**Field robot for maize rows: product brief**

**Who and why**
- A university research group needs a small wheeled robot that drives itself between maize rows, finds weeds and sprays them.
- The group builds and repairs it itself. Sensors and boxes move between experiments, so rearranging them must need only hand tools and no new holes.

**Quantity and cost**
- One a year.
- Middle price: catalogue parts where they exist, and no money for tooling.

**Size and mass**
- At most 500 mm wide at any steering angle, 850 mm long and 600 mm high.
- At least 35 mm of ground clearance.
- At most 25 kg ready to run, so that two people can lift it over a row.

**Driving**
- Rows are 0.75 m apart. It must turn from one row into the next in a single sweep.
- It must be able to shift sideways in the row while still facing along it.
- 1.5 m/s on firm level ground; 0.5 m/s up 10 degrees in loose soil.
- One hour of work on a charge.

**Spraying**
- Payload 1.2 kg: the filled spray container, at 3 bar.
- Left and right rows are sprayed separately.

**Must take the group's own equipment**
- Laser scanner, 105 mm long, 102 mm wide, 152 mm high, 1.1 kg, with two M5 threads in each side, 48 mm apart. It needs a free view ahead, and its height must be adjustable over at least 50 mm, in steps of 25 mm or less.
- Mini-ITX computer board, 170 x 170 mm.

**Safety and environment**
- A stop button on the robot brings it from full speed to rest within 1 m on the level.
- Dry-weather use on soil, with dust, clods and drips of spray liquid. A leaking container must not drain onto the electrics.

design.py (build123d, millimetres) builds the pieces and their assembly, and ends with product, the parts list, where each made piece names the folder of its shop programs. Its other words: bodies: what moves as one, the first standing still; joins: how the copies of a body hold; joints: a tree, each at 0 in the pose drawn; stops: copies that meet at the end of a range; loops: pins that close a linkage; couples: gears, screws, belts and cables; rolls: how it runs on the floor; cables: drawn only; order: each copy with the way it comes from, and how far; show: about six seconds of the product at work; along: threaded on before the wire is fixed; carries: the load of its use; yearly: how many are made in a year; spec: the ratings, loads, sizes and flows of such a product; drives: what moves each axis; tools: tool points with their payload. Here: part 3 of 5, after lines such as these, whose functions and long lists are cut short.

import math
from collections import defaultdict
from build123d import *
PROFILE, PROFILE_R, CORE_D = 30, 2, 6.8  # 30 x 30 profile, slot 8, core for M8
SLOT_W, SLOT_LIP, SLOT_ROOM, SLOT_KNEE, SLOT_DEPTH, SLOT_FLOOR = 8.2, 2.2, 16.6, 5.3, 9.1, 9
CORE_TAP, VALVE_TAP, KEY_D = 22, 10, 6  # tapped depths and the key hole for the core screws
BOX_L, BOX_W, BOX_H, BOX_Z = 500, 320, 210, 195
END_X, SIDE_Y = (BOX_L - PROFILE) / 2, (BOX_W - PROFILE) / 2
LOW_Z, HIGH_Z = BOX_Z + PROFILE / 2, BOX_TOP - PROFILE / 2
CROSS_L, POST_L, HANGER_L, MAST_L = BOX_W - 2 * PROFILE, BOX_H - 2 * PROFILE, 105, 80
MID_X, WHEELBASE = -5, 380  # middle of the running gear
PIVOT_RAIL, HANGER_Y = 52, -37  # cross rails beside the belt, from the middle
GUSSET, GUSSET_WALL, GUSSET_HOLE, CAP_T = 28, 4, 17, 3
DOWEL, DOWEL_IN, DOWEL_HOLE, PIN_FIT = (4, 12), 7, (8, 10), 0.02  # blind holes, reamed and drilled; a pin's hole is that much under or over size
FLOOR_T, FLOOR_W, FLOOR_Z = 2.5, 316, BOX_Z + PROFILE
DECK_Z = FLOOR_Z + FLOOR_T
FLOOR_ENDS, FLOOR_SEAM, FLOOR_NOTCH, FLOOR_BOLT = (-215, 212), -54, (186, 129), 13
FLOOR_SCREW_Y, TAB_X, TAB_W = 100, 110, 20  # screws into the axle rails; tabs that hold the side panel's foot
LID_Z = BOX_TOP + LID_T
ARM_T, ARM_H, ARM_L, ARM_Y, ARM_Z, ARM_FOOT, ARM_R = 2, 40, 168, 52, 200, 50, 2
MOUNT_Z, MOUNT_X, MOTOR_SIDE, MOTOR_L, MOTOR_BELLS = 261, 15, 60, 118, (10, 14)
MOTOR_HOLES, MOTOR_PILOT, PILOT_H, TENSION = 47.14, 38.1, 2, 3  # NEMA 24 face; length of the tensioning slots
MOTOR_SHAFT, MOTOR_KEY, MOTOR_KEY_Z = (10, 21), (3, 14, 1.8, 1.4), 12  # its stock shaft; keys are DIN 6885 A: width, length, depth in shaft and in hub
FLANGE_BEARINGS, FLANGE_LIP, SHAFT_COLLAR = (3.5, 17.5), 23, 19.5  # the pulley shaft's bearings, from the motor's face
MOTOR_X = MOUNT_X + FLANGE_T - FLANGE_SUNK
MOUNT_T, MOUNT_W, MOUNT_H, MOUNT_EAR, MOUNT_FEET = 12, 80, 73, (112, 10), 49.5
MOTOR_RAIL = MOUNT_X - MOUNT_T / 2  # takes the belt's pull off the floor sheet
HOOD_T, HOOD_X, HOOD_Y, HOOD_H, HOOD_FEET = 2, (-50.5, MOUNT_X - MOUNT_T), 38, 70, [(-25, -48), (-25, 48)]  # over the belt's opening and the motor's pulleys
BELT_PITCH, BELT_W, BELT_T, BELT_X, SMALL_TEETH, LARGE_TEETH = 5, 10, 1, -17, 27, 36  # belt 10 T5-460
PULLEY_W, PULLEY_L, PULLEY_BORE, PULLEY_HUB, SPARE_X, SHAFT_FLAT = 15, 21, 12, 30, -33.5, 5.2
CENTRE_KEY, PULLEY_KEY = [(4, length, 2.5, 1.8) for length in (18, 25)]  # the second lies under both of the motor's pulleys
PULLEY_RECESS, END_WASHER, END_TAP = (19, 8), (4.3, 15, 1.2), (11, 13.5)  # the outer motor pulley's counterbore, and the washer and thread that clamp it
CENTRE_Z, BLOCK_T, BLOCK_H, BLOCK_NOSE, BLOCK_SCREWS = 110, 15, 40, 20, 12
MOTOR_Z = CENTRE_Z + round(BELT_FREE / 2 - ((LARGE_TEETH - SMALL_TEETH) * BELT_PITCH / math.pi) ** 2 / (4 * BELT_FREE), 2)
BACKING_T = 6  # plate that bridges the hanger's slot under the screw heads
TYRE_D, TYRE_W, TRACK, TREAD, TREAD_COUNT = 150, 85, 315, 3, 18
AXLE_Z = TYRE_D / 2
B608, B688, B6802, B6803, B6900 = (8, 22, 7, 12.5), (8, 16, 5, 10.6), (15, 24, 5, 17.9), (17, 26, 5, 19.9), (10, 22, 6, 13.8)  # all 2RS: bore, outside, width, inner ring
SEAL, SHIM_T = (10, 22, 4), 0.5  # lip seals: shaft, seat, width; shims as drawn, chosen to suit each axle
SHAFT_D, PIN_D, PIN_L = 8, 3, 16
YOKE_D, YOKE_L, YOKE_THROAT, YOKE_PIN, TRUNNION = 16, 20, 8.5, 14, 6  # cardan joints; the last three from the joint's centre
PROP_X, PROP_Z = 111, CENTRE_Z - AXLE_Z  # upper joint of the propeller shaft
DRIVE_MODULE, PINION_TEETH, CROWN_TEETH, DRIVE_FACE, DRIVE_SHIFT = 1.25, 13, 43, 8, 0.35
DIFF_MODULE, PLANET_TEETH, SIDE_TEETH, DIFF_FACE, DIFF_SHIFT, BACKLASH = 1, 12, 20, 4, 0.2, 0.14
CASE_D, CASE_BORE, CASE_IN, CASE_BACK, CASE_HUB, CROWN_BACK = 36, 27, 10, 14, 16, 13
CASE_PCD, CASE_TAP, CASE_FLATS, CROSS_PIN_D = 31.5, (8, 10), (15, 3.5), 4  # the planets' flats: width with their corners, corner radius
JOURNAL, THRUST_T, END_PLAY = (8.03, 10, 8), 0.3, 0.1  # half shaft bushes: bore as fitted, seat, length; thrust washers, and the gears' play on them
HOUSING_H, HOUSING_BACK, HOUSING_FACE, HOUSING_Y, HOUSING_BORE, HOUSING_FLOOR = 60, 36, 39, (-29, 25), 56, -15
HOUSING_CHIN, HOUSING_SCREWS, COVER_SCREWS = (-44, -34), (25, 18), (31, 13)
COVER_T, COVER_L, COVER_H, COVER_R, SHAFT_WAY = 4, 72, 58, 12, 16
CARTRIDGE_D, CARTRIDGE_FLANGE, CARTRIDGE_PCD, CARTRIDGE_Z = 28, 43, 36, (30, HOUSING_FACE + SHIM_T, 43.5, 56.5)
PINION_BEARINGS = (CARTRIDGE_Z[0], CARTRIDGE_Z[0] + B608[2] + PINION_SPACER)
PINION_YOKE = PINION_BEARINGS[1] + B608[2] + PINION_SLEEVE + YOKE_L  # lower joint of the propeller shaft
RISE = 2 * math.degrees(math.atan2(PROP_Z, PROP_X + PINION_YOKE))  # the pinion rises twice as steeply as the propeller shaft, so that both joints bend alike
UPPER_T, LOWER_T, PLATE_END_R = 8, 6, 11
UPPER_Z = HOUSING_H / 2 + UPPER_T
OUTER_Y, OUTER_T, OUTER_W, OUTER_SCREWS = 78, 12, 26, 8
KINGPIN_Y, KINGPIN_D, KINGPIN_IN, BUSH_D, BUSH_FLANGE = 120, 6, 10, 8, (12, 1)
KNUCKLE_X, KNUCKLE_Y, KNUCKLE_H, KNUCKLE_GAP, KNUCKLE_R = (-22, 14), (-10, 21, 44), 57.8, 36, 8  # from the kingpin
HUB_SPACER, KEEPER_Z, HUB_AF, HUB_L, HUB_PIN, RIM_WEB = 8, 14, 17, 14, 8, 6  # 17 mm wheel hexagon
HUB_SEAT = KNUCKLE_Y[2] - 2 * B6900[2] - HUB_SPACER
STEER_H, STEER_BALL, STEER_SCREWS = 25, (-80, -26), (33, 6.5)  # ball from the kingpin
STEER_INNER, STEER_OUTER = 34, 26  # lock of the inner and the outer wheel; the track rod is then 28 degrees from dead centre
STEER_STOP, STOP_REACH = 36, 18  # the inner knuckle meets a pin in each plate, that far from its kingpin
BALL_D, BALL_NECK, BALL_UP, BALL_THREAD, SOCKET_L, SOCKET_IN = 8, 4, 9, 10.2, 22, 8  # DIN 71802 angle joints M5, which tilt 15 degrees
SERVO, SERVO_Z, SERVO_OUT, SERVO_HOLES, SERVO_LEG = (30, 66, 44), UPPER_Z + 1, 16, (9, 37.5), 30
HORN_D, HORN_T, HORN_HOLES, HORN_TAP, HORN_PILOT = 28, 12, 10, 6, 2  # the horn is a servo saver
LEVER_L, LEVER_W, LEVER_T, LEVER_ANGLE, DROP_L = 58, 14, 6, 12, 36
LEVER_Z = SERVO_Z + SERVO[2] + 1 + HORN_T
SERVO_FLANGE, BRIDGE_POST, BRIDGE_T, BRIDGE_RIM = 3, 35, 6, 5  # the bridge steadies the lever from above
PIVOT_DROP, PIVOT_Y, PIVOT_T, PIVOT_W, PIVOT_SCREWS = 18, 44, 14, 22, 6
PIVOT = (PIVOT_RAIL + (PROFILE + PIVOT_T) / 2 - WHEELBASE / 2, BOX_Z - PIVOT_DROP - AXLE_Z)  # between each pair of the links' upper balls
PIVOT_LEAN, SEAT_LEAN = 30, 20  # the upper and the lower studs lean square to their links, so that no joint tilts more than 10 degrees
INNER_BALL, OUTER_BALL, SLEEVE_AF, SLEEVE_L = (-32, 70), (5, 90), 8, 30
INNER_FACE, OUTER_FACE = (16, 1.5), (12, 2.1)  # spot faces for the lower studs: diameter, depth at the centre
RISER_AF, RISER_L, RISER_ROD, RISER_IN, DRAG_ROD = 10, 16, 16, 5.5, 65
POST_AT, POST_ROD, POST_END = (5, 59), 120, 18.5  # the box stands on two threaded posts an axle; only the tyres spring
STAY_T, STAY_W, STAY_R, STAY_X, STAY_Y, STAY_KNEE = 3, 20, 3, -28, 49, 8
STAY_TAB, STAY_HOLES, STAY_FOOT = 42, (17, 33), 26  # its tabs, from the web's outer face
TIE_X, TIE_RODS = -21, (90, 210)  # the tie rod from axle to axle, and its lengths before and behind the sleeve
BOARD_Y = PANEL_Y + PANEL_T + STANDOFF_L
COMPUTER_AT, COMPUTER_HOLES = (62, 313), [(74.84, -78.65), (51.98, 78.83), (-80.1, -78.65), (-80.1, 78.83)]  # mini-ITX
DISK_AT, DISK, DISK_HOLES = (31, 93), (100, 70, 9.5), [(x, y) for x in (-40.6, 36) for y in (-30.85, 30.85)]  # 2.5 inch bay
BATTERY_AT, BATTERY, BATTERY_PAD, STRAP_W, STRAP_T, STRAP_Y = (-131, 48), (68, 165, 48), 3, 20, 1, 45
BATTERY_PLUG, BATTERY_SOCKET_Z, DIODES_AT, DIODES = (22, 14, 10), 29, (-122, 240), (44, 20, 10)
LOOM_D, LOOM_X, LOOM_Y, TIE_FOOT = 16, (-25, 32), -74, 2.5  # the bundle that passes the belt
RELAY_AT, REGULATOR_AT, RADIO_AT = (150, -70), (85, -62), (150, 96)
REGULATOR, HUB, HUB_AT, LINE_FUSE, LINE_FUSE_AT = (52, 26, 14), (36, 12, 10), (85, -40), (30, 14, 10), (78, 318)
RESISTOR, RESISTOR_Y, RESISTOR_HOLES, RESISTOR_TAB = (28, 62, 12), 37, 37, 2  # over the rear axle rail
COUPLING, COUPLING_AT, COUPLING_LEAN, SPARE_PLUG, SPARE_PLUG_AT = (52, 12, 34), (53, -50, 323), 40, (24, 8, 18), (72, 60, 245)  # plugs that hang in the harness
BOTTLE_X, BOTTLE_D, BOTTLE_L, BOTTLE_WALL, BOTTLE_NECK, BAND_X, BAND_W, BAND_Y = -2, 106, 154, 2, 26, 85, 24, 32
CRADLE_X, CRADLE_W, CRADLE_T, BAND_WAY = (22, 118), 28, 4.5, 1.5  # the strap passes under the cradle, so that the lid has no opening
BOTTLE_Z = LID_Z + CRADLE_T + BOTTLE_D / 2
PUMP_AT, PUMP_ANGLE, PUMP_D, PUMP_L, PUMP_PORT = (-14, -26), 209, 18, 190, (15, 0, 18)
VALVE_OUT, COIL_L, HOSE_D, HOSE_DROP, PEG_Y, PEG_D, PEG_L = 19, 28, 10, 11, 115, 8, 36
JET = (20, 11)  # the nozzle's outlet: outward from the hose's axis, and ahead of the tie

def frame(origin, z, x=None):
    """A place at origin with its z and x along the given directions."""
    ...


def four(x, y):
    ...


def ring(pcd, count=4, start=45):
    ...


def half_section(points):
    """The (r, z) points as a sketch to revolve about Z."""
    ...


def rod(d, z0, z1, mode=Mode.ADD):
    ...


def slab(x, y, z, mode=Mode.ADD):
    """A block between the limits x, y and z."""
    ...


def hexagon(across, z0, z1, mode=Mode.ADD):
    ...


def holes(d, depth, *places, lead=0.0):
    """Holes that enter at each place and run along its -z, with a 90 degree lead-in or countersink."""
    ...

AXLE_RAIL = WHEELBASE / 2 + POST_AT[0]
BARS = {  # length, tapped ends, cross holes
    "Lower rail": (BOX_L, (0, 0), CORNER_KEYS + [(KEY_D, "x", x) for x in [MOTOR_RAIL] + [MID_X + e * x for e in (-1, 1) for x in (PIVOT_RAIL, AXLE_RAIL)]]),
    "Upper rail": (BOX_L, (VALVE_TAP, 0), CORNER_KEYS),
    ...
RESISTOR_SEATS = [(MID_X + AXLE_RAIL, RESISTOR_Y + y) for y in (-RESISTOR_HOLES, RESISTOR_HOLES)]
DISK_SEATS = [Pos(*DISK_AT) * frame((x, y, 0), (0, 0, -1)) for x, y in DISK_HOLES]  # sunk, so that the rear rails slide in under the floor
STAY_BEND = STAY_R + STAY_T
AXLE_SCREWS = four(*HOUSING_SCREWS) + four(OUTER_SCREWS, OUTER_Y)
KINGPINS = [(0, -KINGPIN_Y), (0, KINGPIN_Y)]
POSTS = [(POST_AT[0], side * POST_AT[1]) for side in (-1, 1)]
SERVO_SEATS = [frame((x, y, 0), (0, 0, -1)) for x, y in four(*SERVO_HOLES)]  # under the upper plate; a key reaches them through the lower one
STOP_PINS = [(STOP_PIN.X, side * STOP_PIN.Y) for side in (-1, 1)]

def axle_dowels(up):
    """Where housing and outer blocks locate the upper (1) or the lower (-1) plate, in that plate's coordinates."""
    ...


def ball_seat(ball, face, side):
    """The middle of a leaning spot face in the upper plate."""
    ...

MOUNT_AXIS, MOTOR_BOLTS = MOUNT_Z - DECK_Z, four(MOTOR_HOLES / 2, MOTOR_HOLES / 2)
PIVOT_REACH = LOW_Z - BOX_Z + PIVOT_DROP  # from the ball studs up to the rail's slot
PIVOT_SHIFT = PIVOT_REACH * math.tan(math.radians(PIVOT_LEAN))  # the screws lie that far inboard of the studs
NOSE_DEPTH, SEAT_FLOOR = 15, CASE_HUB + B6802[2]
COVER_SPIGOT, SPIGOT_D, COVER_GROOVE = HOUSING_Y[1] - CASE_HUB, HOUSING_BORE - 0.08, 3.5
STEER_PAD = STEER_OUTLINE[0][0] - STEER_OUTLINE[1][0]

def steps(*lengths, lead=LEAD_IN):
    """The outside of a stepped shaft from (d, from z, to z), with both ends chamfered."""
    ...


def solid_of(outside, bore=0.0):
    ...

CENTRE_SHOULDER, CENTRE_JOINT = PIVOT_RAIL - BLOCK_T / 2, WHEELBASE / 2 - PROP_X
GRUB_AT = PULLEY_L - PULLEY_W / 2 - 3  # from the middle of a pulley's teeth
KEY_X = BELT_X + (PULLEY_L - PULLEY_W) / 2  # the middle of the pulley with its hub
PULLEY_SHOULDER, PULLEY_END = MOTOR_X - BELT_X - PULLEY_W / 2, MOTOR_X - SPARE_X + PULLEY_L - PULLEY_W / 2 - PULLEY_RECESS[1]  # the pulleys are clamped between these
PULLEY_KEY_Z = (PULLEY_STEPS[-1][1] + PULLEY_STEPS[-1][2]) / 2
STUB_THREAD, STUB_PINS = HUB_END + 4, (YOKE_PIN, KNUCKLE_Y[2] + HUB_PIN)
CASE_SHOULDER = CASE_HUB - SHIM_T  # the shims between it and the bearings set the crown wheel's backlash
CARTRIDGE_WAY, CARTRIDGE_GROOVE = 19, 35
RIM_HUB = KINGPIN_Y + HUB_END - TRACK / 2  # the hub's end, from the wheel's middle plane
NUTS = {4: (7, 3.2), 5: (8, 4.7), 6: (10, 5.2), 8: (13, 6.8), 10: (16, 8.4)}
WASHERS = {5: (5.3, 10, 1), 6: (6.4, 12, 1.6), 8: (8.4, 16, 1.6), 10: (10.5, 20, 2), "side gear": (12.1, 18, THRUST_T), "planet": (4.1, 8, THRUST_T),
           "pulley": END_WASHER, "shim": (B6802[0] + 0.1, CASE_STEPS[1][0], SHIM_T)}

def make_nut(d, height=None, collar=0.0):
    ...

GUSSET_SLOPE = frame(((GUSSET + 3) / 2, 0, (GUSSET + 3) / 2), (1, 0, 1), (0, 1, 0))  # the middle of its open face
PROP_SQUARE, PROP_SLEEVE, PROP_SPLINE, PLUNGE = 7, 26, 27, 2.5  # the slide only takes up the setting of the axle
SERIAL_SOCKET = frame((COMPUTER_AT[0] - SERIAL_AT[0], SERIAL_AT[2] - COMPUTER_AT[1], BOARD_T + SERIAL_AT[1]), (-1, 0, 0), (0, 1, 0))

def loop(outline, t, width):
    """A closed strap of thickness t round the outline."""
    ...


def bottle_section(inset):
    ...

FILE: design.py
def make_bottle():
    with BuildPart() as bottle:
        revolve(bottle_section(0), Axis.Z)
        revolve(bottle_section(BOTTLE_WALL), Axis.Z, mode=Mode.SUBTRACT)
        for z in (103, 109, 115):
            with Locations((0, 0, z)):
                Torus(BOTTLE_D / 2 + 0.6, 1.4, mode=Mode.SUBTRACT)
        with PolarLocations(0, 8), Locations(frame((BOTTLE_D / 2 - 4.3, 0, BOTTLE_L - 4.3), (-1, 0, 1))):  # flutes round the base
            Cylinder(10.6, 40, mode=Mode.SUBTRACT)
    return bottle.part


CAP_PORTS, PORT_L = [(8, -42), (-7, -28)], 13  # (up, along): liquid out, air in
DIP_TUBE = [(CAP_PORTS[0][0], 0, -16), (5, 0, 10), (-32, 0, 52), (BOTTLE_WALL + 2 - BOTTLE_D / 2, 0, 92)]  # to the lying bottle's lowest line


def release_collar(z):
    """The collet of a push-in port that ends at z."""
    rod(6, z - 3.5, z)
    rod(8.5, z - 1.5, z)


def make_bottle_cap():
    """x is up; the two push-in ports point along y."""
    with BuildPart() as cap:
        revolve(half_section([(BOTTLE_NECK / 2, -2), (16, -2), (16, -17), (14, -20), (0, -20), (0, -16), (BOTTLE_NECK / 2, -16)]), Axis.Z)
        with PolarLocations(16, 16):
            rod(2, -16, -3)
        for x, z in CAP_PORTS:
            with Locations((x, 0)):
                rod(9, z - 5, -20)
            with Locations(frame((x, 0, z), (0, 1, 0))):
                rod(7.5, 0, PORT_L - 3.5)
                release_collar(PORT_L)
                rod(3, 0, PORT_L, Mode.SUBTRACT)
            with Locations((x, 0)):
                rod(3.5, z - 2, -16, Mode.SUBTRACT)
    return cap.part


def make_bottle_strap():
    """Round the bottle and the cradle's ears."""
    r, foot = BOTTLE_D / 2, LID_Z + BAND_WAY - BOTTLE_Z
    ear = Vector(BAND_Y, -r)
    touch = (ear * (r / ear.length)).rotate(Axis.Z, math.degrees(math.acos(r / ear.length)))
    with BuildSketch() as outline:
        with BuildLine():
            ThreePointArc(touch, (0, r), (-touch.X, touch.Y))
            Polyline(touch, ear, (BAND_Y, foot), (-BAND_Y, foot), (-BAND_Y, -r), (-touch.X, touch.Y))
        make_face()
    return loop(outline.sketch, STRAP_T, BAND_W)


def make_pump():
    """Hand pump: head at the origin, plunger toward +z, port toward x."""
    with BuildPart() as pump:
        revolve(solid_of(steps((PUMP_D + 1, 0, 24), (PUMP_D + 3, 24, 27), (PUMP_D, 27, 140), (12, 140, PUMP_L - 6), (14, PUMP_L - 6, PUMP_L), lead=1.5)), Axis.Z)
        with Locations(frame(PUMP_PORT, (1, 0, 0))):
            rod(8, -10, -3.5)
            release_collar(0)
            rod(3, -10, 0, Mode.SUBTRACT)
    return pump.part


def make_pump_clip():
    """Self-adhesive tube clip; x is up."""
    with BuildPart() as clip:
        with BuildSketch():
            Circle(PUMP_D / 2 + 2)
            with Locations((-PUMP_D / 2 - 1, 0)):
                Rectangle(3, 20)
            Circle(PUMP_D / 2, mode=Mode.SUBTRACT)
            with Locations((PUMP_D / 2, 0)):
                Rectangle(PUMP_D, 12, mode=Mode.SUBTRACT)
        extrude(amount=7, both=True)
    return clip.part


FORK_LEGS = [frame((0, 0, 0), (0, side * 0.6, -0.8), (1, 0, 0)) for side in (-1, 1)]


def make_hose_fork():
    """Check valve and Y-piece on an adhesive foot; the inlet points to +z, and x is up."""
    with BuildPart() as piece:
        revolve(solid_of(steps((12, -3, 14), (8, 14, 24), (13, 24, 38), (10, 38, 54), (7, 54, 62))), Axis.Z)
        slab((-8, 7), (-8, 8), (-7, 7))
        for leg in FORK_LEGS:
            with Locations(leg):
                rod(9, 4, 12)
                rod(8, 12, 22)
        rod(5, -3, 62, Mode.SUBTRACT)
        for leg in FORK_LEGS:
            with Locations(leg):
                rod(3.5, 2, 22, Mode.SUBTRACT)
    return piece.part

def make_valve():
    """Screws into a rail's end along -z; the liquid runs along x."""
    with BuildPart() as valve:
        rod(8, -CAP_T - 8, 0)
        hexagon(12, 0, 5)
        rod(9, 5, VALVE_OUT)
        rod(14, VALVE_OUT, VALVE_OUT + 9)
        rod(8, VALVE_OUT + 9, VALVE_OUT + COIL_L + 14)
        with Locations(frame((0, 0, VALVE_OUT), (1, 0, 0))):
            rod(12, -20, 16)
            rod(8, -30, 32)
        with Locations(frame((16, 0, VALVE_OUT), (1, 0, 0))):
            add(make_nut(8, 5))
        holes(4, 64, frame((33, 0, VALVE_OUT), (1, 0, 0)))
    return valve.part


def make_valve_coil():
    with BuildPart() as coil:
        with BuildSketch():
            RectangleRounded(26, 23, 2)
            Circle(4, mode=Mode.SUBTRACT)
        extrude(amount=COIL_L)
    return coil.part


def make_nozzle():
    """The hose comes along z, and the jet leaves along x."""
    reach, elbow = JET
    with BuildPart() as nozzle:
        revolve(solid_of(steps((8, -16, -7), (HOSE_D, -7, elbow + 5))), Axis.Z)
        with Locations(frame((0, 0, elbow), (1, 0, 0))):
            rod(7, 0, reach - 8)
            rod(9, reach - 8, reach)
            rod(3, 0, reach, Mode.SUBTRACT)
        rod(3, -16, elbow + 2, Mode.SUBTRACT)
    return nozzle.part


def make_cable_tie():
    """Runs through a hole of the scanner arm at the origin and round the hose below it; x points outward."""
    hose, r = Vector(ARM_T + HOSE_D / 2, -HOSE_DROP), HOSE_D / 2
    below, beside, above = (hose + Vector(r, 0).rotate(Axis.Z, angle) for angle in (-40, 0, 50))
    with BuildSketch() as outline:
        with BuildLine():
            ThreePointArc(below, beside, above)
            Polyline(above, (ARM_T + 2, -1.9), (0, -1.9), (0, -ARM_H / 2), (ARM_T + 4, -ARM_H / 2), below)
        make_face()
    return loop(outline.sketch, 0.8, 3)


# ================================================================ where each copy goes, and in what order
PLACES, BODIES = defaultdict(list), defaultdict(list, frame=[])
JOINS, JOINTS, LOOPS, COUPLES, STOPS, DRIVES, ORDER = [], [], [], [], [], [], []
UP, DOWN, FLIP = (0, 0, 1), (0, 0, -1), Rot(180, 0, 0)


def spot(place, point=(0, 0, 0)):
    return [round(v, 4) for v in (place * Pos(point)).position]


def way(place, direction=UP):
    return [round(v, 6) for v in (place * Pos(direction)).position - place.position]


def put(piece, place, body="frame"):
    PLACES[piece].append(place)
    BODIES[body].append(f"{piece}-{len(PLACES[piece])}")
    return BODIES[body][-1]


def fit(order, piece, place, body="frame", come=UP, travel=30, join=None):
    """One step of assembly: the copy comes from the direction given in its own coordinates."""
    copy = put(piece, place, body)
    order.append({"put": [copy], "from": way(place, come), "travel": travel})
    if join:
        JOINS.append([copy, *join])
    return copy


def fit_all(order, piece, places, body="frame", come=UP, travel=30):
    copies = [put(piece, place, body) for place in places]
    order.append({"put": copies, "from": way(places[0], come), "travel": travel})
    return copies


def fit_along(order, piece, places, path, body="frame"):
    """path: the straight moves from the place outward."""
    copies = [put(piece, place, body) for place in places]
    order.append({"put": copies, "path": path})
    return copies


def fit_group(order, name, group, direction=None, travel=0, path=None):
    order += [{"group": name, "steps": group}, {"put": ["@" + name], **({"path": path} if path else {"from": list(direction), "travel": travel})}]


def fit_unit(order, parts, direction, travel=30):
    """The parts of one bought unit, each (piece, place, body), in one step."""
    copies = [put(*part) for part in parts]
    order.append({"put": copies, "from": list(direction), "travel": travel})
    return copies


def fit_bearing(order, size, place, shaft, seat, come=UP, travel=30):
    """shaft and seat: (body, the copy that the ring is pressed with, if any)."""
    rings = fit_unit(order, [(f"Bearing {size} inner", place, shaft[0]), (f"Bearing {size} outer", place, seat[0])], way(place, come), travel)
    JOINS.extend([copy, mate, "press"] for copy, (_, mate) in zip(rings, (shaft, seat)) if mate)
    return rings


def slot_nuts(order, size, places):
    """Hammer nuts drop into the slot and turn a quarter."""
    for place in places:
        order.append({"put": [put(f"Slot nut M{size}", place)], "turn": {"at": spot(place), "axis": way(place), "angle": 90}, "from": way(place), "travel": 10})


def hinge(name, on, moves, place, axis=UP, span=None, **more):
    JOINTS.append({"name": name, "type": "hinge", "on": on, "moves": moves, "at": spot(place), "axis": way(place, axis), **({"range": list(span)} if span else {}), **more})


def pin_loop(first, second, place, axis=UP):
    LOOPS.append({"between": [first, second], "at": spot(place), "axis": way(place, axis)})


def trunnion(cross, fork, place, axis):
    """A cardan cross's journal in its fork."""
    pin_loop(cross, fork, place * Pos(Vector(axis) * TRUNNION), axis)


def cross_pin(order, place, body, mate, axis=(1, 0, 0)):
    return fit(order, "Cross pin", place * frame((0, 0, 0), axis) * Pos(0, 0, -PIN_L / 2), body, travel=18, join=(mate, "press"))


def bar(piece, place, slid_on=()):
    """A profile with a core screw in each tapped end, ready to slide into the slots of its neighbours. slid_on: the steps that need its ends open."""
    group, (length, taps, _) = [], BARS[piece]
    copy = fit(group, piece, place)
    group += slid_on
    for end, depth in zip((-1, 1), taps):
        if depth == CORE_TAP:
            fit(group, "Core screw", place * frame((0, 0, end * (length / 2 + SLOT_LIP)), (0, 0, end)))
    return copy, group


def upright(piece, place, free_end, direction, travel):
    """The steps that slide a hanger or the mast, with its end cap, into a cross rail."""
    order, (copy, group) = [], bar(piece, place)
    fit(group, "End cap", place * frame((0, 0, free_end * BARS[piece][0] / 2), (0, 0, free_end)), join=(copy, "press"))
    fit_group(order, copy, group, direction, travel)
    return order


def across(x, z):
    return frame((x, 0, z), (0, 1, 0), UP)


def along(y, z):
    return frame((0, y, z), (1, 0, 0), (0, 1, 0))


def slide_in(name, group, x):
    """Along the long rails' slots, from their nearer end."""
    fit_group(ORDER, name, group, (math.copysign(1, x), 0, 0), BOX_L / 2 - abs(x) + 25)


def cross_rail(x, z):
    slide_in(*bar("Cross rail", across(x, z)), x)


def gusset(place, covered):
    feet = [Pos(GUSSET_HOLE, 0, 0), frame((0, 0, GUSSET_HOLE), (1, 0, 0), UP)]
    slot_nuts(ORDER, 6, [place * foot for foot in feet])
    copy = fit(ORDER, "Gusset", place, come=(1, 0, 1))
    for foot, other in (feet, feet[::-1]):
        fit_along(ORDER, "Button screw M6x12", [place * foot * Pos(0, 0, GUSSET_WALL)], [way(place * foot, (0, 0, 13)), way(place * other, (0, 0, 50))])
    if covered:
        fit(ORDER, "Gusset cover", place * GUSSET_SLOPE, travel=10, join=(copy, "press"))


MOUNT_SEATS = [frame((MOTOR_RAIL, y, FLOOR_Z), UP, (0, 1, 0)) for y in (-MOUNT_FEET, MOUNT_FEET)]
RESISTOR_FEET = [frame((x, y, FLOOR_Z), UP, (0, 1, 0)) for x, y in RESISTOR_SEATS]


def floor_screws(end):
    return [frame((MID_X + end * AXLE_RAIL, y, FLOOR_Z), UP, (0, 1, 0)) for y in (-FLOOR_SCREW_Y, FLOOR_SCREW_Y)]


def place_floors():
    for x, y in four(END_X, SIDE_Y):
        slide_in(*bar("Corner post", Pos(x, y, BOX_Z + BOX_H / 2)), x)
    for x, y in four(END_X - PROFILE / 2, SIDE_Y):
        gusset(frame((x, y, FLOOR_Z), UP, (-x, 0, 0)), True)
    bolts, floor, group = [Pos(FLOOR_SEAM + x, y, FLOOR_Z) for x, y in four(FLOOR_BOLT, SIDE_Y)], Pos(0, 0, FLOOR_Z), []
    slot_nuts(ORDER, 6, bolts)
    slot_nuts(ORDER, 5, MOUNT_SEATS)
    floors = [fit(ORDER, "Front floor", floor, travel=200), fit(group, "Rear floor", floor)]
    fit(group, "Disk", Pos(*DISK_AT, DECK_Z))
    fit_all(group, "Sunk screw M3x6", [floor * seat for seat in DISK_SEATS])
    fit_group(ORDER, "rear floor", group, UP, 200)
    for piece, lift in (("Washer M6", 0), ("Nut M6", WASHERS[6][2]), ("Hex bolt M6x16", WASHERS[6][2] + NUTS[6][1])):
        fit_all(ORDER, piece, [bolt * Pos(0, 0, FLOOR_T + lift) for bolt in bolts])
    return floors


CENTRE = frame((MID_X, 0, CENTRE_Z), (1, 0, 0), UP)
MOTOR = frame((MOTOR_X, 0, MOTOR_Z), (-1, 0, 0), UP)


def centre_pulley(order, piece, x, hub, travel):
    place = frame((x, 0, CENTRE_Z), (hub, 0, 0), UP)
    copy = fit(order, piece, place, "centre shaft", (0, 0, -hub), travel)
    fit(order, "Set screw M4x8", place * frame((SHAFT_FLAT + 8, 0, GRUB_AT), (1, 0, 0)), "centre shaft", travel=12)
    return copy


def key(order, piece, size, d, place, body):
    """place: on the axis of a shaft of diameter d, at the key's middle."""
    fit(order, piece, place * frame((size[2] - d / 2, 0, 0), (-1, 0, 0), UP), body, travel=10)


def place_pulley_shaft(order):
    """Both bearings are pressed on the shaft up to its collar, and slide into the flange; the whole then slides on the motor, with assembly paste in the bore."""
    group, cartridge = [], []
    flange = fit(group, "Motor flange", MOTOR)
    shaft = fit(cartridge, "Pulley shaft", MOTOR, "motor")
    for z, come, travel in zip(FLANGE_BEARINGS, (DOWN, UP), (10, 45)):
        fit_bearing(cartridge, 6803, MOTOR * Pos(0, 0, z), ("motor", shaft), ("frame", None), come, travel)
    fit_group(group, shaft, cartridge, way(MOTOR, DOWN), 60)
    fit(group, "Flange ring", MOTOR * Pos(0, 0, PILOT_H), come=DOWN, travel=10)
    fit_group(order, flange, group, way(MOTOR), 30)


def place_drive():
    """The front propeller shaft is there already, and the rear one not yet, so that the endless belt can go on."""
    group = []
    motor = fit_unit(group, [("Motor", MOTOR), ("Motor shaft", MOTOR, "motor"), ("Motor stack", MOTOR)], UP)[:2]
    key(group, "Motor key", MOTOR_KEY, MOTOR_SHAFT[0], MOTOR * Pos(0, 0, MOTOR_KEY_Z), "motor")
    place_pulley_shaft(group)
    fit(group, "Motor mount", frame((MOUNT_X, 0, MOUNT_Z), (1, 0, 0), (0, 1, 0)), come=DOWN, travel=70)
    heads = [MOTOR * Pos(x, y, MOTOR_X - MOUNT_X + MOUNT_T) for x, y in MOTOR_BOLTS]
    fit_all(group, "Washer M5", heads)
    # Left slack until the belt is on and the motor is levered up; an open spanner then reaches all four heads from the side, between mount and belt.
    fit_all(group, "Hex bolt M5x20", [head * Pos(0, 0, WASHERS[5][2]) for head in heads])
    key(group, "Pulley key", PULLEY_KEY, PULLEY_BORE, MOTOR * Pos(0, 0, PULLEY_KEY_Z), "motor")
    upper = fit(group, "Small motor pulley", MOTOR * Pos(0, 0, MOTOR_X - BELT_X), "motor", travel=35)
    fit(group, "Large motor pulley", MOTOR * Pos(0, 0, MOTOR_X - SPARE_X), "motor")
    fit(group, "Pulley washer", MOTOR * Pos(0, 0, PULLEY_END), "motor", travel=15)
    fit(group, "Button screw M4x10", MOTOR * Pos(0, 0, PULLEY_END + END_WASHER[2]), "motor")
    fit_group(ORDER, "motor", group, UP, 200)
    fit_all(ORDER, "Cap screw M5x20", [seat * Pos(0, 0, FLOOR_T + MOUNT_EAR[1]) for seat in MOUNT_SEATS])

    group = []
    shaft = fit(group, "Centre shaft", CENTRE, "centre shaft")
    key(group, "Key", CENTRE_KEY, PULLEY_BORE, CENTRE * Pos(0, 0, KEY_X - MID_X), "centre shaft")
    lower = centre_pulley(group, "Large pulley", BELT_X, 1, 80)
    for end in (-1, 1):
        block, seat = [], frame((MID_X + end * CENTRE_SHOULDER, 0, CENTRE_Z), (-end, 0, 0), (0, 1, 0))
        copy = fit(block, "Shaft block", seat)
        fit_bearing(block, 6900, seat * Pos(0, 0, -B6900[2]), ("centre shaft", shaft), ("frame", copy))
        fit_group(group, copy, block, (end, 0, 0), 35)
    fit_group(ORDER, "centre shaft", group, path=[[12, 0, 0], [0, 0, -80]])
    belt = put("Belt", frame((BELT_X, 0, CENTRE_Z), (1, 0, 0), (0, 1, 0)))
    ORDER.append({"put": [belt], "in_place": "threaded"})  # over the rear block and the flanges, while the blocks are still loose
    hinge("motor", "frame", "motor", MOTOR)
    hinge("centre shaft", "frame", "centre shaft", CENTRE, DOWN)
    COUPLES.append({"follows": "motor", "drive": "centre shaft", "between": [upper, lower], "belt": belt})
    DRIVES.append({"joint": "motor", "by": motor, "rated": 2, "peak": 4, "speed": 6000})  # 118 N at the tyres up to 0.7 m/s, 235 N from rest, 41 N at 1.8 m/s


def close_lower_frame(rails, yokes):
    cross_rail(END_X, LOW_Z)
    for end, yoke in zip((-1, 1), yokes):
        back = frame((MID_X + end * PIVOT_RAIL, HANGER_Y - PROFILE / 2, CENTRE_Z), (0, -1, 0))
        fit(ORDER, "Backing plate", back)
        # Set at 3 N m with medium thread locker: the shaft block bears on the lips of the hanger's slot
        fit_all(ORDER, "Button screw M6x45", [back * Pos(0, y, BACKING_T) for y in (-BLOCK_SCREWS, BLOCK_SCREWS)], travel=55)
        cross_pin(ORDER, CENTRE * Pos(0, 0, end * (CENTRE_JOINT - YOKE_PIN)), "centre shaft", yoke, (-1, 0, 0))
        fit_all(ORDER, "Button screw M5x10", [screw * Pos(0, 0, FLOOR_T) for screw in floor_screws(end)])
        for rail, y in zip(rails, (-SIDE_Y, SIDE_Y)):
            fit(ORDER, "End cap", frame((end * BOX_L / 2, y, LOW_Z), (end, 0, 0), UP), join=(rail, "press"))


def ball_link(ends, rods, body="frame"):
    """A rod with an angle ball joint at each end, as a group. ends: (the ball's place, the stud's body).

    rods: the lengths of two threaded rods that meet in a sleeve, or of one, or none for the turned track rod."""
    group, sockets, (a, b) = [], [], [ball.position for ball, _ in ends]
    line, half = frame((a + b) / 2, b - a), (b - a).length / 2
    if len(rods) == 2:
        sleeve = line * Pos(0, 0, (rods[0] - rods[1]) / 2)
        fit(group, "Link sleeve", sleeve, body)
        for length, out in zip(rods, (FLIP, Pos())):
            fit(group, f"Threaded rod M5x{length}", line * out * Pos(0, 0, half - SOCKET_L + SOCKET_IN), body, travel=16)
            fit(group, "Thin nut M5", sleeve * out * Pos(0, 0, SLEEVE_L / 2), body, travel=length)
    elif rods:
        fit(group, f"Threaded rod M5x{rods[0]}", line * Pos(0, 0, rods[0] / 2), body)
    else:
        fit(group, "Track rod", line, body)
    for (ball, stud_body), outward in zip(ends, (line * FLIP, line)):
        fit(group, "Thin nut M5", outward * Pos(0, 0, half - SOCKET_L - 2.5), body, travel=14)
        inward, stud = -Vector(way(outward)), Vector(way(ball))
        socket = frame(ball.position, stud - inward * stud.dot(inward), inward)
        sockets.append(fit_unit(group, [("Ball socket", socket, body), ("Ball stud", ball, stud_body)], way(outward), 12)[0])
    return sockets[0], group


def place_differential(order, name, axle, spin):
    """The housing with its gears; spin(side) is the place of what turns with a half shaft. 25 ml of gear oil fill it and the case to the plug."""
    def seal(steps_aside, side, seat):
        fit(steps_aside, "Lip seal", spin(side) * Pos(0, 0, -HOUSING_Y[0] - SEAL[2]), join=(seat, "press"))

    def bushed(steps_aside, piece, side):
        copy = fit(steps_aside, piece, spin(side), case_body)
        fit(steps_aside, "Journal bush", spin(side) * Pos(0, 0, SEAT_FLOOR - 0.5 - JOURNAL[2]), case_body, join=(copy, "press"))
        return copy

    def side_gear(steps_aside, side, letter):
        """A dab of grease keeps the washer on the gear's pilot."""
        together = []
        copy = fit(together, "Side gear", spin(side), f"{name} half shaft {letter}")
        fit(together, "Side gear washer", spin(side) * Pos(0, 0, CASE_IN - THRUST_T), case_body, travel=10)
        fit_group(steps_aside, copy, together, way(spin(1)), 30)
        return copy

    case_body, pinion_body = name + " differential", name + " pinion"
    housing = fit(order, "Diff housing", axle * Rot(90, 0, 0))
    seal(order, -1, housing)
    group, lid, pin_way, planets = [], [], spin(1) * frame((0, 0, 0), (1, 0, 0), UP), []
    case = bushed(group, "Diff case", -1)
    sides = {-1: side_gear(group, -1, "a")}
    fit_along(group, "Planet washer", [place * Pos(0, 0, CASE_BORE / 2 - THRUST_T) for place in (pin_way, pin_way * FLIP)], [way(spin(1), (0, 0, 25))], case_body)
    for k, place in enumerate((pin_way, pin_way * FLIP), 1):
        planets.append(put("Planet gear", place * Rot(0, 0, 180 / PLANET_TEETH), f"{name} planet {k}"))
        hinge(f"{name} planet {k}", case_body, f"{name} planet {k}", place * Pos(0, 0, 10))
    group.append({"put": planets, "from": way(spin(1)), "travel": 25})
    fit(group, "Planet pin", pin_way * Pos(0, 0, -17.5), case_body, travel=38, join=(case, "press"))
    sides[1] = side_gear(group, 1, "b")
    crown = bushed(lid, "Crown wheel", 1)
    fit_group(group, crown, lid, way(spin(1)), 30)
    fit_all(group, "Cap screw M2.5x10", [spin(1) * Pos(x, y, CROWN_BACK) for x, y in ring(CASE_PCD)], case_body)
    for side, hub in ((-1, case), (1, crown)):
        fit(group, "Bearing shim", spin(side) * Pos(0, 0, CASE_SHOULDER), case_body, travel=10)
        fit_bearing(group, 6802, spin(side) * Pos(0, 0, CASE_HUB), (case_body, hub), ("frame", None))
    fit_group(order, case_body, group, way(spin(1)), 55)

    group, lid = [], axle * frame((0, HOUSING_Y[1], 0), (0, -1, 0), (1, 0, 0))
    cover = fit(group, "Diff cover", lid)
    seal(group, 1, cover)
    fit(group, "Cover O-ring", lid * Pos(0, 0, COVER_GROOVE), travel=12)
    fit_group(order, cover, group, way(spin(1)), 30)
    fit_all(order, "Cap screw M3x10", [lid * Pos(x, y, -COVER_T) * FLIP for x, y in four(*COVER_SCREWS)])
    filler = frame((spot(axle, (TIE_X, 0, 0))[0], HOUSING_Y[0], AXLE_Z), (0, -1, 0))
    fit(order, "Sealing washer", filler, travel=10)
    fit(order, "Filler plug", filler * Pos(0, 0, WASHERS[5][2]), travel=10)

    # Each bearing is pressed on the pinion by its inner ring, which takes 7 of its 8 to 23 microns of clearance, and slides in the cartridge.
    group, nose = [], axle * Rot(0, RISE, 0) * frame((0, 0, 0), (-1, 0, 0), (0, -1, 0))
    pinion = fit(group, "Pinion", nose, pinion_body)
    fit_bearing(group, 608, nose * Pos(0, 0, PINION_BEARINGS[0]), (pinion_body, pinion), ("frame", None), travel=45)
    fit(group, "Pinion spacer", nose * Pos(0, 0, PINION_BEARINGS[0] + B608[2]), pinion_body, travel=40)
    cartridge = fit(group, "Pinion cartridge", nose, travel=45)
    fit_bearing(group, 608, nose * Pos(0, 0, PINION_BEARINGS[1]), (pinion_body, pinion), ("frame", None))
    fit(group, "Pinion sleeve", nose * Pos(0, 0, PINION_BEARINGS[1] + B608[2]), pinion_body, join=(pinion, "press"))
    fit(group, "Lip seal", nose * Pos(0, 0, CARTRIDGE_Z[3] - SEAL[2]), join=(cartridge, "press"))
    fit(group, "Pinion shim", nose * Pos(0, 0, HOUSING_FACE), come=DOWN)
    fit(group, "Cartridge O-ring", nose * Pos(0, 0, CARTRIDGE_GROOVE), come=DOWN)
    fit_group(order, pinion_body, group, way(nose), 30)
    fit_all(order, "Cap screw M3x10", [nose * Pos(x, y, CARTRIDGE_Z[2]) for x, y in ring(CARTRIDGE_PCD)])

    hinge(pinion_body, "frame", pinion_body, nose * Pos(0, 0, PINION_BEARINGS[0] + B608[2] / 2))
    hinge(case_body, "frame", case_body, spin(1))
    for side, letter in ((-1, "a"), (1, "b")):
        hinge(f"{name} half shaft {letter}", case_body, f"{name} half shaft {letter}", spin(side) * Pos(0, 0, CASE_HUB))
    COUPLES.append({"follows": case_body, "drive": pinion_body, "ratio": -PINION_TEETH / CROWN_TEETH, "between": [crown, pinion]})
    for k, planet in enumerate(planets, 1):
        COUPLES.append({"follows": f"{name} planet {k}", "drive": name + " half shaft a", "ratio": -SIDE_TEETH / PLANET_TEETH, "between": [planet, sides[-1]]})
    COUPLES.append({"follows": name + " half shaft b", "drive": name + " planet 1", "ratio": -PLANET_TEETH / SIDE_TEETH, "between": [sides[1], planets[0]]})
    return housing, nose


def place_prop_shaft(order, name, end, axle, nose):
    """Both joints bend by half of RISE, and the forks between them lie in one plane: the pinion turns as evenly as the centre shaft."""
    upper, foot = frame(spot(axle, (-PROP_X, 0, PROP_Z)), (end, 0, 0), UP), nose * Pos(0, 0, PINION_YOKE) * Rot(0, 0, 90)
    square = frame(upper.position, foot.position - upper.position, (0, 1, 0))
    parts = [("Prop yoke", foot, name + " pinion"), ("Prop cross", foot, name + " lower cross"),
             ("Prop spline", frame(foot.position, way(square), (0, 1, 0)), name + " prop spline"), ("Prop sleeve", square * FLIP, name + " prop sleeve"),
             ("Prop cross", upper, name + " upper cross"), ("Prop yoke", upper, "centre shaft")]
    prop = fit_unit(order, parts, way(nose), 20)
    cross_pin(order, foot * Pos(0, 0, -YOKE_PIN), name + " pinion", prop[0], (-1, 0, 0))
    hinge(name + " upper cross", "centre shaft", name + " upper cross", upper, (1, 0, 0))
    hinge(name + " prop sleeve", name + " upper cross", name + " prop sleeve", upper, (0, 1, 0))
    JOINTS.append({"name": name + " plunge", "type": "slide", "on": name + " prop sleeve", "moves": name + " prop spline", "at": spot(square, (0, 0, 20)), "axis": way(square),
                   "range": [-PLUNGE, PLUNGE]})
    hinge(name + " lower cross", name + " prop spline", name + " lower cross", foot, (0, 1, 0))
    trunnion(name + " lower cross", name + " pinion", foot, (1, 0, 0))
    LOOPS.append({"between": [name + " pinion", name + " lower cross"], "type": "slot",  # the cross's opposite journal, which keeps the fork in line
                  "at": spot(foot, (-TRUNNION, 0, 0)), "axis": way(foot), "along": way(foot, (1, 0, 0))})
    return prop[-1]


def place_wheel_end(order, name, letter, side_place, spin):
    """Half shaft, outer bearing, cardan joint and knuckle of one side."""
    shaft_body, cross_body, wheel, knuckle_body = [f"{name} {part} {letter}" for part in ("half shaft", "cross", "wheel", "knuckle")]
    joint, kingpin = spin * Pos(0, 0, KINGPIN_Y), side_place * Pos(0, KINGPIN_Y, 0)
    shaft = fit(order, "Half shaft", spin, shaft_body, travel=35)
    seat = side_place * frame((0, OUTER_Y + OUTER_T / 2, 0), (0, 1, 0), (1, 0, 0))
    block = fit(order, "Outer block", seat, travel=45)
    fit_bearing(order, 688, seat * Pos(0, 0, -B688[2]), (shaft_body, shaft), ("frame", None), travel=40)
    yokes = fit_unit(order, [("Wheel yoke", joint, shaft_body), ("Wheel cross", joint, cross_body), ("Wheel yoke", joint * frame((0, 0, 0), DOWN, (0, 1, 0)), wheel)], way(joint), 20)
    cross_pin(order, joint * Pos(0, 0, -YOKE_PIN), shaft_body, yokes[0])

    group, mouth = [], kingpin * frame((0, KNUCKLE_Y[2], 0), (0, 1, 0), UP)
    knuckle = fit(group, "Knuckle", kingpin, knuckle_body)
    fit_bearing(group, 6900, joint * Pos(0, 0, HUB_SEAT), (wheel, None), (knuckle_body, knuckle))
    fit(group, "Knuckle spacer", joint * Pos(0, 0, HUB_SEAT + B6900[2]), knuckle_body)
    fit(group, "Hub spacer", joint * Pos(0, 0, HUB_SEAT + B6900[2]), wheel)
    fit_bearing(group, 6900, joint * Pos(0, 0, KNUCKLE_Y[2] - B6900[2]), (wheel, None), (knuckle_body, knuckle))
    fit_all(group, "Button screw M4x8", [mouth * Pos(x, 0) for x in (-KEEPER_Z, KEEPER_Z)], knuckle_body)
    fit(group, "Stub axle", joint, wheel, DOWN, 95)
    hub = fit(group, "Wheel hub", joint * Pos(0, 0, KNUCKLE_Y[2]), wheel, travel=40)
    cross_pin(group, joint * Pos(0, 0, STUB_PINS[1]), wheel, hub, (0, 1, 0))
    fit_group(order, knuckle, group, way(joint), 40)
    cross_pin(order, joint * Pos(0, 0, YOKE_PIN), wheel, yokes[2], (0, 1, 0))
    fit(order, "Steering arm", kingpin, knuckle_body, (-1, 0, 0))
    fit_all(order, "Sunk screw M4x16", [kingpin * frame((KNUCKLE_X[0] - STEER_PAD, STEER_SCREWS[0], z), (-1, 0, 0)) for z in (-STEER_SCREWS[1], STEER_SCREWS[1])], knuckle_body)
    hinge(cross_body, shaft_body, cross_body, joint, (1, 0, 0))
    hinge(wheel, knuckle_body, wheel, frame(spot(joint, (0, 0, HUB_SEAT + 10)), (0, 1, 0)))
    trunnion(cross_body, wheel, joint, (0, 1, 0))
    return block, knuckle


def place_plates(order, name, axle, housing, wheel_ends):
    """Dowels set the two plates in line; the kingpins are then pressed through their bushes into the knuckles. wheel_ends: (letter, outer block, knuckle) by side."""
    for up, t, piece, kingpin in ((1, UPPER_T, "Upper plate", "Upper kingpin"), (-1, LOWER_T, "Lower plate", "Lower kingpin")):
        group, base = [], axle * Rot(90 - 90 * up, 0, 0) * Pos(0, 0, HOUSING_H / 2)
        dowels = fit_all(order, "Dowel", [base * Pos(x, y, -DOWEL_IN) for x, y in axle_dowels(up)], travel=12)
        JOINS.extend([dowel, mate, "press"] for dowel, mate in zip(dowels, (housing, housing, wheel_ends[-up][1], wheel_ends[up][1])))
        plate = fit(group, piece, base)
        for (x, y), stop, side in zip(KINGPINS, STOP_PINS, (-up, up)):
            fit(group, "Kingpin bush", base * Pos(x, y), come=DOWN, join=(plate, "press"))
            pin = fit(group, "Stop pin", base * Pos(*stop, -DOWEL[1] / 2), come=DOWN, join=(plate, "press"))
            STOPS.append({"joint": f"{name} knuckle {wheel_ends[side][0]}", "at": STEER_STOP, "between": [wheel_ends[side][2], pin]})
        fit_group(order, plate, group, way(base), 30)
        fit_all(order, "Sunk screw M4x16" if up > 0 else "Sunk screw M4x14", [base * Pos(x, y, t) for x, y in AXLE_SCREWS])
        for (x, y), side in zip(KINGPINS, (-up, up)):
            letter, _, knuckle = wheel_ends[side]
            fit(order, kingpin, base * Pos(x, y, -KINGPIN_IN), f"{name} knuckle {letter}", join=(knuckle, "press"))


def lever_angle(lock):
    """The servo's angle from neutral at which the left knuckle stands at lock."""
    def tip(angle):
        return Vector(0, -SERVO_OUT) + Vector(-LEVER_L, 0).rotate(Axis.Z, angle - LEVER_ANGLE)

    def ball(angle):
        return Vector(0, -KINGPIN_Y) + Vector(STEER_BALL[0], -STEER_BALL[1]).rotate(Axis.Z, angle)

    low, high, link = -70, 70, (tip(0) - ball(0)).length
    for _ in range(30):
        middle = (low + high) / 2
        low, high = (middle, high) if (tip(middle) - ball(lock)).length > link else (low, middle)
    return round(low, 1)


STEER_RANGE = (lever_angle(-STEER_INNER), lever_angle(STEER_OUTER))
AXLES = {name: Pos(MID_X + end * WHEELBASE / 2, 0, AXLE_Z) * Rot(0, 0, 90 - 90 * end) for name, end in (("front", -1), ("rear", 1))}
SERVOS = {name: axle * Pos(0, 0, SERVO_Z) * Rot(0, 0, 180 * (name == "front")) for name, axle in AXLES.items()}
SIDES, WHEEL_PLACES = {-1: "a", 1: "b"}, []


def lever_place(name, end):
    return AXLES[name] * Pos(0, -end * SERVO_OUT, LEVER_Z) * Rot(0, 0, 180 - end * LEVER_ANGLE)


def riser(order, seat, body="frame", arm=None):
    """A short rod ties the riser to its seat. Returns the place of the ball that it carries.

    arm: the steering arm under it, on which thread locker keeps rod and riser from turning with the link."""
    tie = fit(order, f"Threaded rod M5x{RISER_ROD}", seat * Pos(0, 0, RISER_IN), body, travel=15, join=(arm, "glue") if arm else None)
    fit(order, "Ball riser", seat, body, travel=10, join=(tie, "glue") if arm else None)
    return seat * Pos(0, 0, RISER_L + BALL_UP)


def place_steering(order, name, end):
    axle, lever_body, left, right = AXLES[name], name + " lever", -end, end
    knuckles = {side: f"{name} knuckle {letter}" for side, letter in SIDES.items()}
    arm_ball = {side: axle * Pos(STEER_BALL[0], side * (KINGPIN_Y + STEER_BALL[1]), 0) for side in SIDES}
    hung = [(arm_ball[side] * Pos(0, 0, -STEER_H / 2 - BALL_UP) * FLIP, knuckles[side]) for side in (left, right)]
    fit_group(order, *ball_link(hung, (), name + " track rod"), DOWN, 20)
    output, drop = SERVOS[name] * Pos(0, -SERVO_OUT, SERVO[2]), lever_place(name, end) * Pos(LEVER_L, 0, -DROP_L)
    arm = next(copy for copy in BODIES[knuckles[left]] if copy.startswith("Steering arm"))
    ends = [(drop * Pos(0, 0, -BALL_UP) * FLIP, lever_body), (riser(order, arm_ball[left] * Pos(0, 0, STEER_H / 2), knuckles[left], arm), knuckles[left])]
    fit_group(order, *ball_link(ends, (DRAG_ROD,), name + " drag link"), UP, 20)
    fit(order, "Drop post", drop, lever_body)
    hinge(name + " steering", "frame", lever_body, output, (0, 0, end), STEER_RANGE)
    hinge(name + " drag link", lever_body, name + " drag link", ends[0][0], DOWN)
    for side in (left, right):
        hinge(knuckles[side], "frame", knuckles[side], axle * Pos(0, side * KINGPIN_Y, 0), (0, 0, side), (-STEER_OUTER - 1, STEER_STOP))
    hinge(name + " track rod", hung[0][1], name + " track rod", hung[0][0], DOWN)
    pin_loop(name + " drag link", ends[1][1], ends[1][0])
    pin_loop(name + " track rod", hung[1][1], hung[1][0], DOWN)

def place_servo(order, name, end):
    """Servo, saver, lever and bridge are built and centred on the bench, and slide in under the axle rail from the robot's end.

    Four screws from below and one at the lever's tip free them again, with the axle left as it is set; at the front the scanner's plate comes off first."""
    axle, lever_body, lever, module = AXLES[name], name + " lever", lever_place(name, end), []
    servo = fit_unit(module, [("Servo", SERVOS[name]), ("Servo horn", lever * Pos(0, 0, -1 - HORN_T), lever_body)], UP, 50)
    legs = [axle * Pos(x, y, UPPER_Z) for x, y in four(*SERVO_HOLES)]
    fit_all(module, "Bridge post", [leg * Pos(0, 0, SERVO_LEG + SERVO_FLANGE) for leg in legs])
    fit_all(module, "Servo leg", legs, come=DOWN)
    group = []
    copy = fit(group, "Servo lever", lever, lever_body)
    fit(group, "Lever pin", lever * Pos(0, 0, -HORN_PILOT), lever_body, join=(copy, "press"))
    fit_group(module, copy, group, UP, 30)
    fit_all(module, "Cap screw M3x10", [lever * Pos(x, y, LEVER_T) for x, y in ring(2 * HORN_HOLES)], lever_body)
    group, bridge = [], SERVOS[name] * Pos(0, 0, UPPER_Z + SERVO_LEG + SERVO_FLANGE + BRIDGE_POST - SERVO_Z)
    copy = fit(group, "Servo bridge", bridge)
    fit(group, "Kingpin bush", bridge * Pos(0, -SERVO_OUT), come=DOWN, join=(copy, "press"))
    fit_group(module, copy, group, UP, 30)
    fit_all(module, "Sunk screw M4x14", [bridge * Pos(x, y, BRIDGE_T) for x, y in four(*SERVO_HOLES)])
    fit_group(order, name + " servo", module, (end, 0, 0), 110)
    for seat in SERVO_SEATS:
        fit_along(order, "Sunk screw M4x16", [axle * Pos(0, 0, HOUSING_H / 2) * seat], [[0, 0, -17], way(axle, (math.copysign(45, seat.position.X), 0, 0))])
    fit(order, "Button screw M5x16", lever * Pos(LEVER_L, 0, LEVER_T), lever_body, travel=17)
    DRIVES.append({"joint": name + " steering", "by": servo, "rated": 2.5, "peak": 4, "speed": 300})  # at the worse lock 1.6 N m at a standstill, 2.2 with rated traction


def place_pivot_rail(order, name, end):
    """Four slanting links brace the axle to the pivot rail.

    The worst bears 205 N, and its studs' necks 210 MPa, when one axle takes all the peak traction or 200 N meet one wheel."""
    axle, x, plate, feet = AXLES[name], MID_X + end * PIVOT_RAIL, AXLES[name] * Pos(0, 0, HOUSING_H / 2), []
    for side in SIDES:
        lows = [plate * ball_seat(INNER_BALL, INNER_FACE, side) * Pos(0, 0, BALL_UP), riser(order, plate * ball_seat(OUTER_BALL, OUTER_FACE, side))]
        group, block = [], axle * Pos(PIVOT[0], side * PIVOT_Y, PIVOT[1]) * Rot(0, 0, 90 - 90 * side) * Rot(PIVOT_LEAN, 0, 0)
        copy = fit(group, "Pivot block", block)
        for out, low, length in zip((-1, 1), lows, (35, 50)):
            high = block * frame((0, out * (PIVOT_W / 2 + BALL_UP), 0), (0, out, 0))
            fit_group(group, *ball_link([(high, "frame"), (low, "frame")], (length, length)), way(high), 12)
        fit_group(order, copy, group, way(lows[0]), 15)
        feet += [axle * frame((PIVOT[0] - PIVOT_T / 2, y + side * (PIVOT_Y - PIVOT_SHIFT), PIVOT[1] + PIVOT_REACH), (1, 0, 0), (0, 1, 0)) for y in (-PIVOT_SCREWS, PIVOT_SCREWS)]
    rail, group = bar("Pivot rail", across(x, LOW_Z), upright("Hanger", Pos(x, HANGER_Y, BOX_Z - HANGER_L / 2), -1, (0, -1, 0), CROSS_L / 2))
    slot_nuts(group, 5, feet)
    fit_group(order, rail, group, (-end, 0, 0), 30)
    fit_all(order, "Cap screw M5x20", [foot * Pos(0, 0, PIVOT_T) for foot in feet])


def place_axle_rail(order, name, end):
    """Posts and stay are fitted to the rail on the bench, and lowered on the axle with it. The nuts on the posts level the box."""
    def nutted(steps_aside, seats, come, travel):
        """come: UP if washer and nut are put on the face, DOWN if the face is put on them."""
        for piece, lift in (("Washer M8", 0), ("Nut M8", WASHERS[8][2]))[::come[2]]:
            fit_all(steps_aside, piece, [seat * Pos(0, 0, lift) for seat in seats], come=come, travel=travel)

    axle, slid_on, top = AXLES[name], [], BOX_Z - AXLE_Z
    for x, y in POSTS:
        fit(slid_on, "Sliding nut M8", axle * frame((x, y, top), DOWN, (0, y, 0)), come=(1, 0, 0), travel=CROSS_L / 2)
    rail, group = bar("Axle rail", across(MID_X + end * AXLE_RAIL, LOW_Z), slid_on)
    slot_nuts(group, 5, floor_screws(end))
    slot_nuts(group, 4, RESISTOR_FEET if end > 0 else [])
    fit_all(group, "Spring post", [axle * Pos(x, y, POST_END + POST_ROD) for x, y in POSTS], come=DOWN)
    nutted(group, [axle * Pos(x, y, top) * FLIP for x, y in POSTS], UP, POST_ROD)
    nutted(group, [axle * Pos(x, y, UPPER_Z) for x, y in POSTS], DOWN, 40)
    feet = [axle * frame((POST_AT[0], end * (STAY_Y - y), top), DOWN, (0, 1, 0)) for y in STAY_HOLES]
    slot_nuts(group, 5, feet)
    fit(group, name.capitalize() + " stay", axle * frame((POST_AT[0], end * STAY_Y, top - STAY_BEND), (0, -end, 0), (end, 0, 0)), come=(0, -1, 0))
    fit_all(group, "Button screw M5x10", [foot * Pos(0, 0, STAY_T) for foot in feet])
    fit_group(order, rail, group, UP, 100)
    for piece, drop in (("Washer M8", 0), ("Nut M8", WASHERS[8][2])):
        seats = [axle * Pos(x, y, HOUSING_H / 2 - drop) * FLIP for x, y in POSTS]
        fit_along(order, piece, seats, [[0, 0, POST_END - HOUSING_H / 2 + drop - 0.5], [60 * end, 0, 0]])
    fit(order, "Button screw M5x10", axle * Pos(STAY_X, end * (STAY_Y - STAY_HOLES[0]), UPPER_Z + STAY_T))


def place_axle(name, end):
    """An axle is built on the bench with the two cross rails that carry it, and slides into the frame with them.

    Both are the same, turned end for end; only servo, drag link, stay and hanger keep to the robot's own left and right.
    Every screw and stud in them that has no lock nut goes in with medium thread locker, as do the pulleys' screws."""
    axle, group = AXLES[name], []

    def spin(side):
        return axle * frame((0, 0, 0), (0, side, 0), UP)

    housing, nose = place_differential(group, name, axle, spin)
    yoke = place_prop_shaft(group, name, end, axle, nose)
    wheel_ends = {side: (letter, *place_wheel_end(group, name, letter, axle * Rot(90 - 90 * side, 0, 0), spin(side))) for side, letter in SIDES.items()}
    place_plates(group, name, axle, housing, wheel_ends)
    place_steering(group, name, end)
    place_pivot_rail(group, name, end)
    place_axle_rail(group, name, end)
    place_servo(group, name, end)
    slide_in(name + " axle", group, MID_X + end * PIVOT_RAIL)
    WHEEL_PLACES.extend((f"{name} wheel {letter}", spin(side) * Pos(0, 0, TRACK / 2)) for side, letter in SIDES.items())
    return yoke


def place_tie_rod():
    """It holds the axles' housings together at hub height, so that both axles share a knock on one of them."""
    balls = [frame((spot(axle, (TIE_X, 0, 0))[0], BALL_UP - HOUSING_Y[0], AXLE_Z), (0, 1, 0)) for axle in AXLES.values()]
    fit_group(ORDER, *ball_link([(ball, "frame") for ball in balls], TIE_RODS), path=[[0, 14, 0], [0, 0, 11.8], [BOX_L, 0, 0]])


def place_wheel(body, place):
    group = []
    rim = fit(group, "Rim", place, body)
    tyre = [put("Tyre", place, body), put("Tyre foam", place, body)]
    group.append({"put": tyre, "from": way(place), "travel": 90})
    JOINS.append([tyre[0], rim, "glue"])
    fit_group(ORDER, body, group, way(place), 90)
    fit(ORDER, "Washer M10", place * Pos(0, 0, RIM_HUB + RIM_WEB), body)
    fit(ORDER, "Wheel nut", place * Pos(0, 0, RIM_HUB + RIM_WEB + WASHERS[10][2]), body)
    return [body, tyre[0]]


def on_board(x, z, y=BOARD_Y):
    return frame((x, y, z), (0, 1, 0), (-1, 0, 0))


def on_floor(x, y, d, direction):
    """The eye of a tie mount for a cable of diameter d."""
    return frame((x, y, DECK_Z + TIE_FOOT + d / 2), UP, direction)


BATTERY_SOCKET = frame((BATTERY_AT[0], BATTERY_AT[1] - BATTERY[1] / 2, DECK_Z + BATTERY_PAD + BATTERY_SOCKET_Z), (0, -1, 0))
LOOM_TIES = [on_floor(x, LOOM_Y, LOOM_D, (1, 0, 0)) for x in LOOM_X]
SERVO_TIES = {-1: on_floor(-200, -40, 3, (0, 1, 0)), 1: on_floor(202, -40, 3, (0, 1, 0))}
SCANNER_TIE = on_floor(-202, 79, 6, (0.6, -0.8, 0))
ETHERNET_TIE, CLIP_TIE = [frame((-BOX_L / 2 + TIE_FOOT + 3, y, z), (1, 0, 0), UP) for y, z in ((-80, 290), (80, 285))]
LINE_FUSE_PLACE = frame((-BOX_L / 2, *LINE_FUSE_AT), (1, 0, 0), UP)
COUPLING_PLACE, SPARE_PLUG_PLACE = Pos(COUPLING_AT) * Rot(0, COUPLING_LEAN, 0), Pos(SPARE_PLUG_AT)
SERIAL_PLUG = on_board(*COMPUTER_AT) * SERIAL_SOCKET
FLOOR_TIES = [("Loom tie", tie) for tie in LOOM_TIES] + [("Lead tie", tie) for tie in SERVO_TIES.values()] + [("Cable grip", SCANNER_TIE)]


def place_floor_electrics(floors):
    fit(ORDER, "Belt hood", Pos(0, 0, DECK_Z), travel=100)
    for x, y in HOOD_FEET:
        fit(ORDER, "Button screw M5x12", Pos(x, y, DECK_Z + HOOD_T))
        fit_along(ORDER, "Lock nut M5", [Pos(x, y, FLOOR_Z) * FLIP], [[0, 0, -PROFILE - 4], [0, math.copysign(BOX_W / 2, y), 0]])
    fit(ORDER, "Brake resistor", Pos(MID_X + AXLE_RAIL, RESISTOR_Y, DECK_Z))
    fit_all(ORDER, "Button screw M4x10", [foot * Pos(0, 0, FLOOR_T + RESISTOR_TAB) for foot in RESISTOR_FEET])
    fit(ORDER, "Relay", Pos(*RELAY_AT, DECK_Z))
    fit(ORDER, "Button screw M5x12", Pos(*RELAY_AT, DECK_Z + 2))
    fit_along(ORDER, "Lock nut M5", [Pos(*RELAY_AT, FLOOR_Z) * FLIP], [[0, 0, -PROFILE - 4], [0, -BOX_W / 2, 0]])
    # Hook-and-loop tape, counted in their height, holds these three; only its lower half is glued to the floor.
    fit(ORDER, "Servo regulator", Pos(*REGULATOR_AT, DECK_Z), join=(floors[1], "glue"))
    fit(ORDER, "Servo hub", Pos(*HUB_AT, DECK_Z), join=(floors[1], "glue"))
    fit(ORDER, "Radio stick", Pos(*RADIO_AT, DECK_Z), join=(floors[1], "glue"))
    fit(ORDER, "Battery pad", Pos(*BATTERY_AT, DECK_Z), join=(floors[0], "glue"))
    battery = fit_unit(ORDER, [("Battery", Pos(*BATTERY_AT, DECK_Z + BATTERY_PAD)), ("Battery plug", BATTERY_SOCKET)], UP)[0]
    straps = [put("Battery strap", frame((BATTERY_AT[0], BATTERY_AT[1] + y, DECK_Z), (0, -1, 0), (1, 0, 0))) for y in (-STRAP_Y, STRAP_Y)]
    ORDER.append({"put": straps, "in_place": "threaded"})
    JOINS.extend([strap, mate, "tie"] for strap in straps for mate in (battery, floors[0]))
    for piece, place in FLOOR_TIES:
        fit(ORDER, piece, place, join=(floors[place.position.X > FLOOR_SEAM], "glue"))
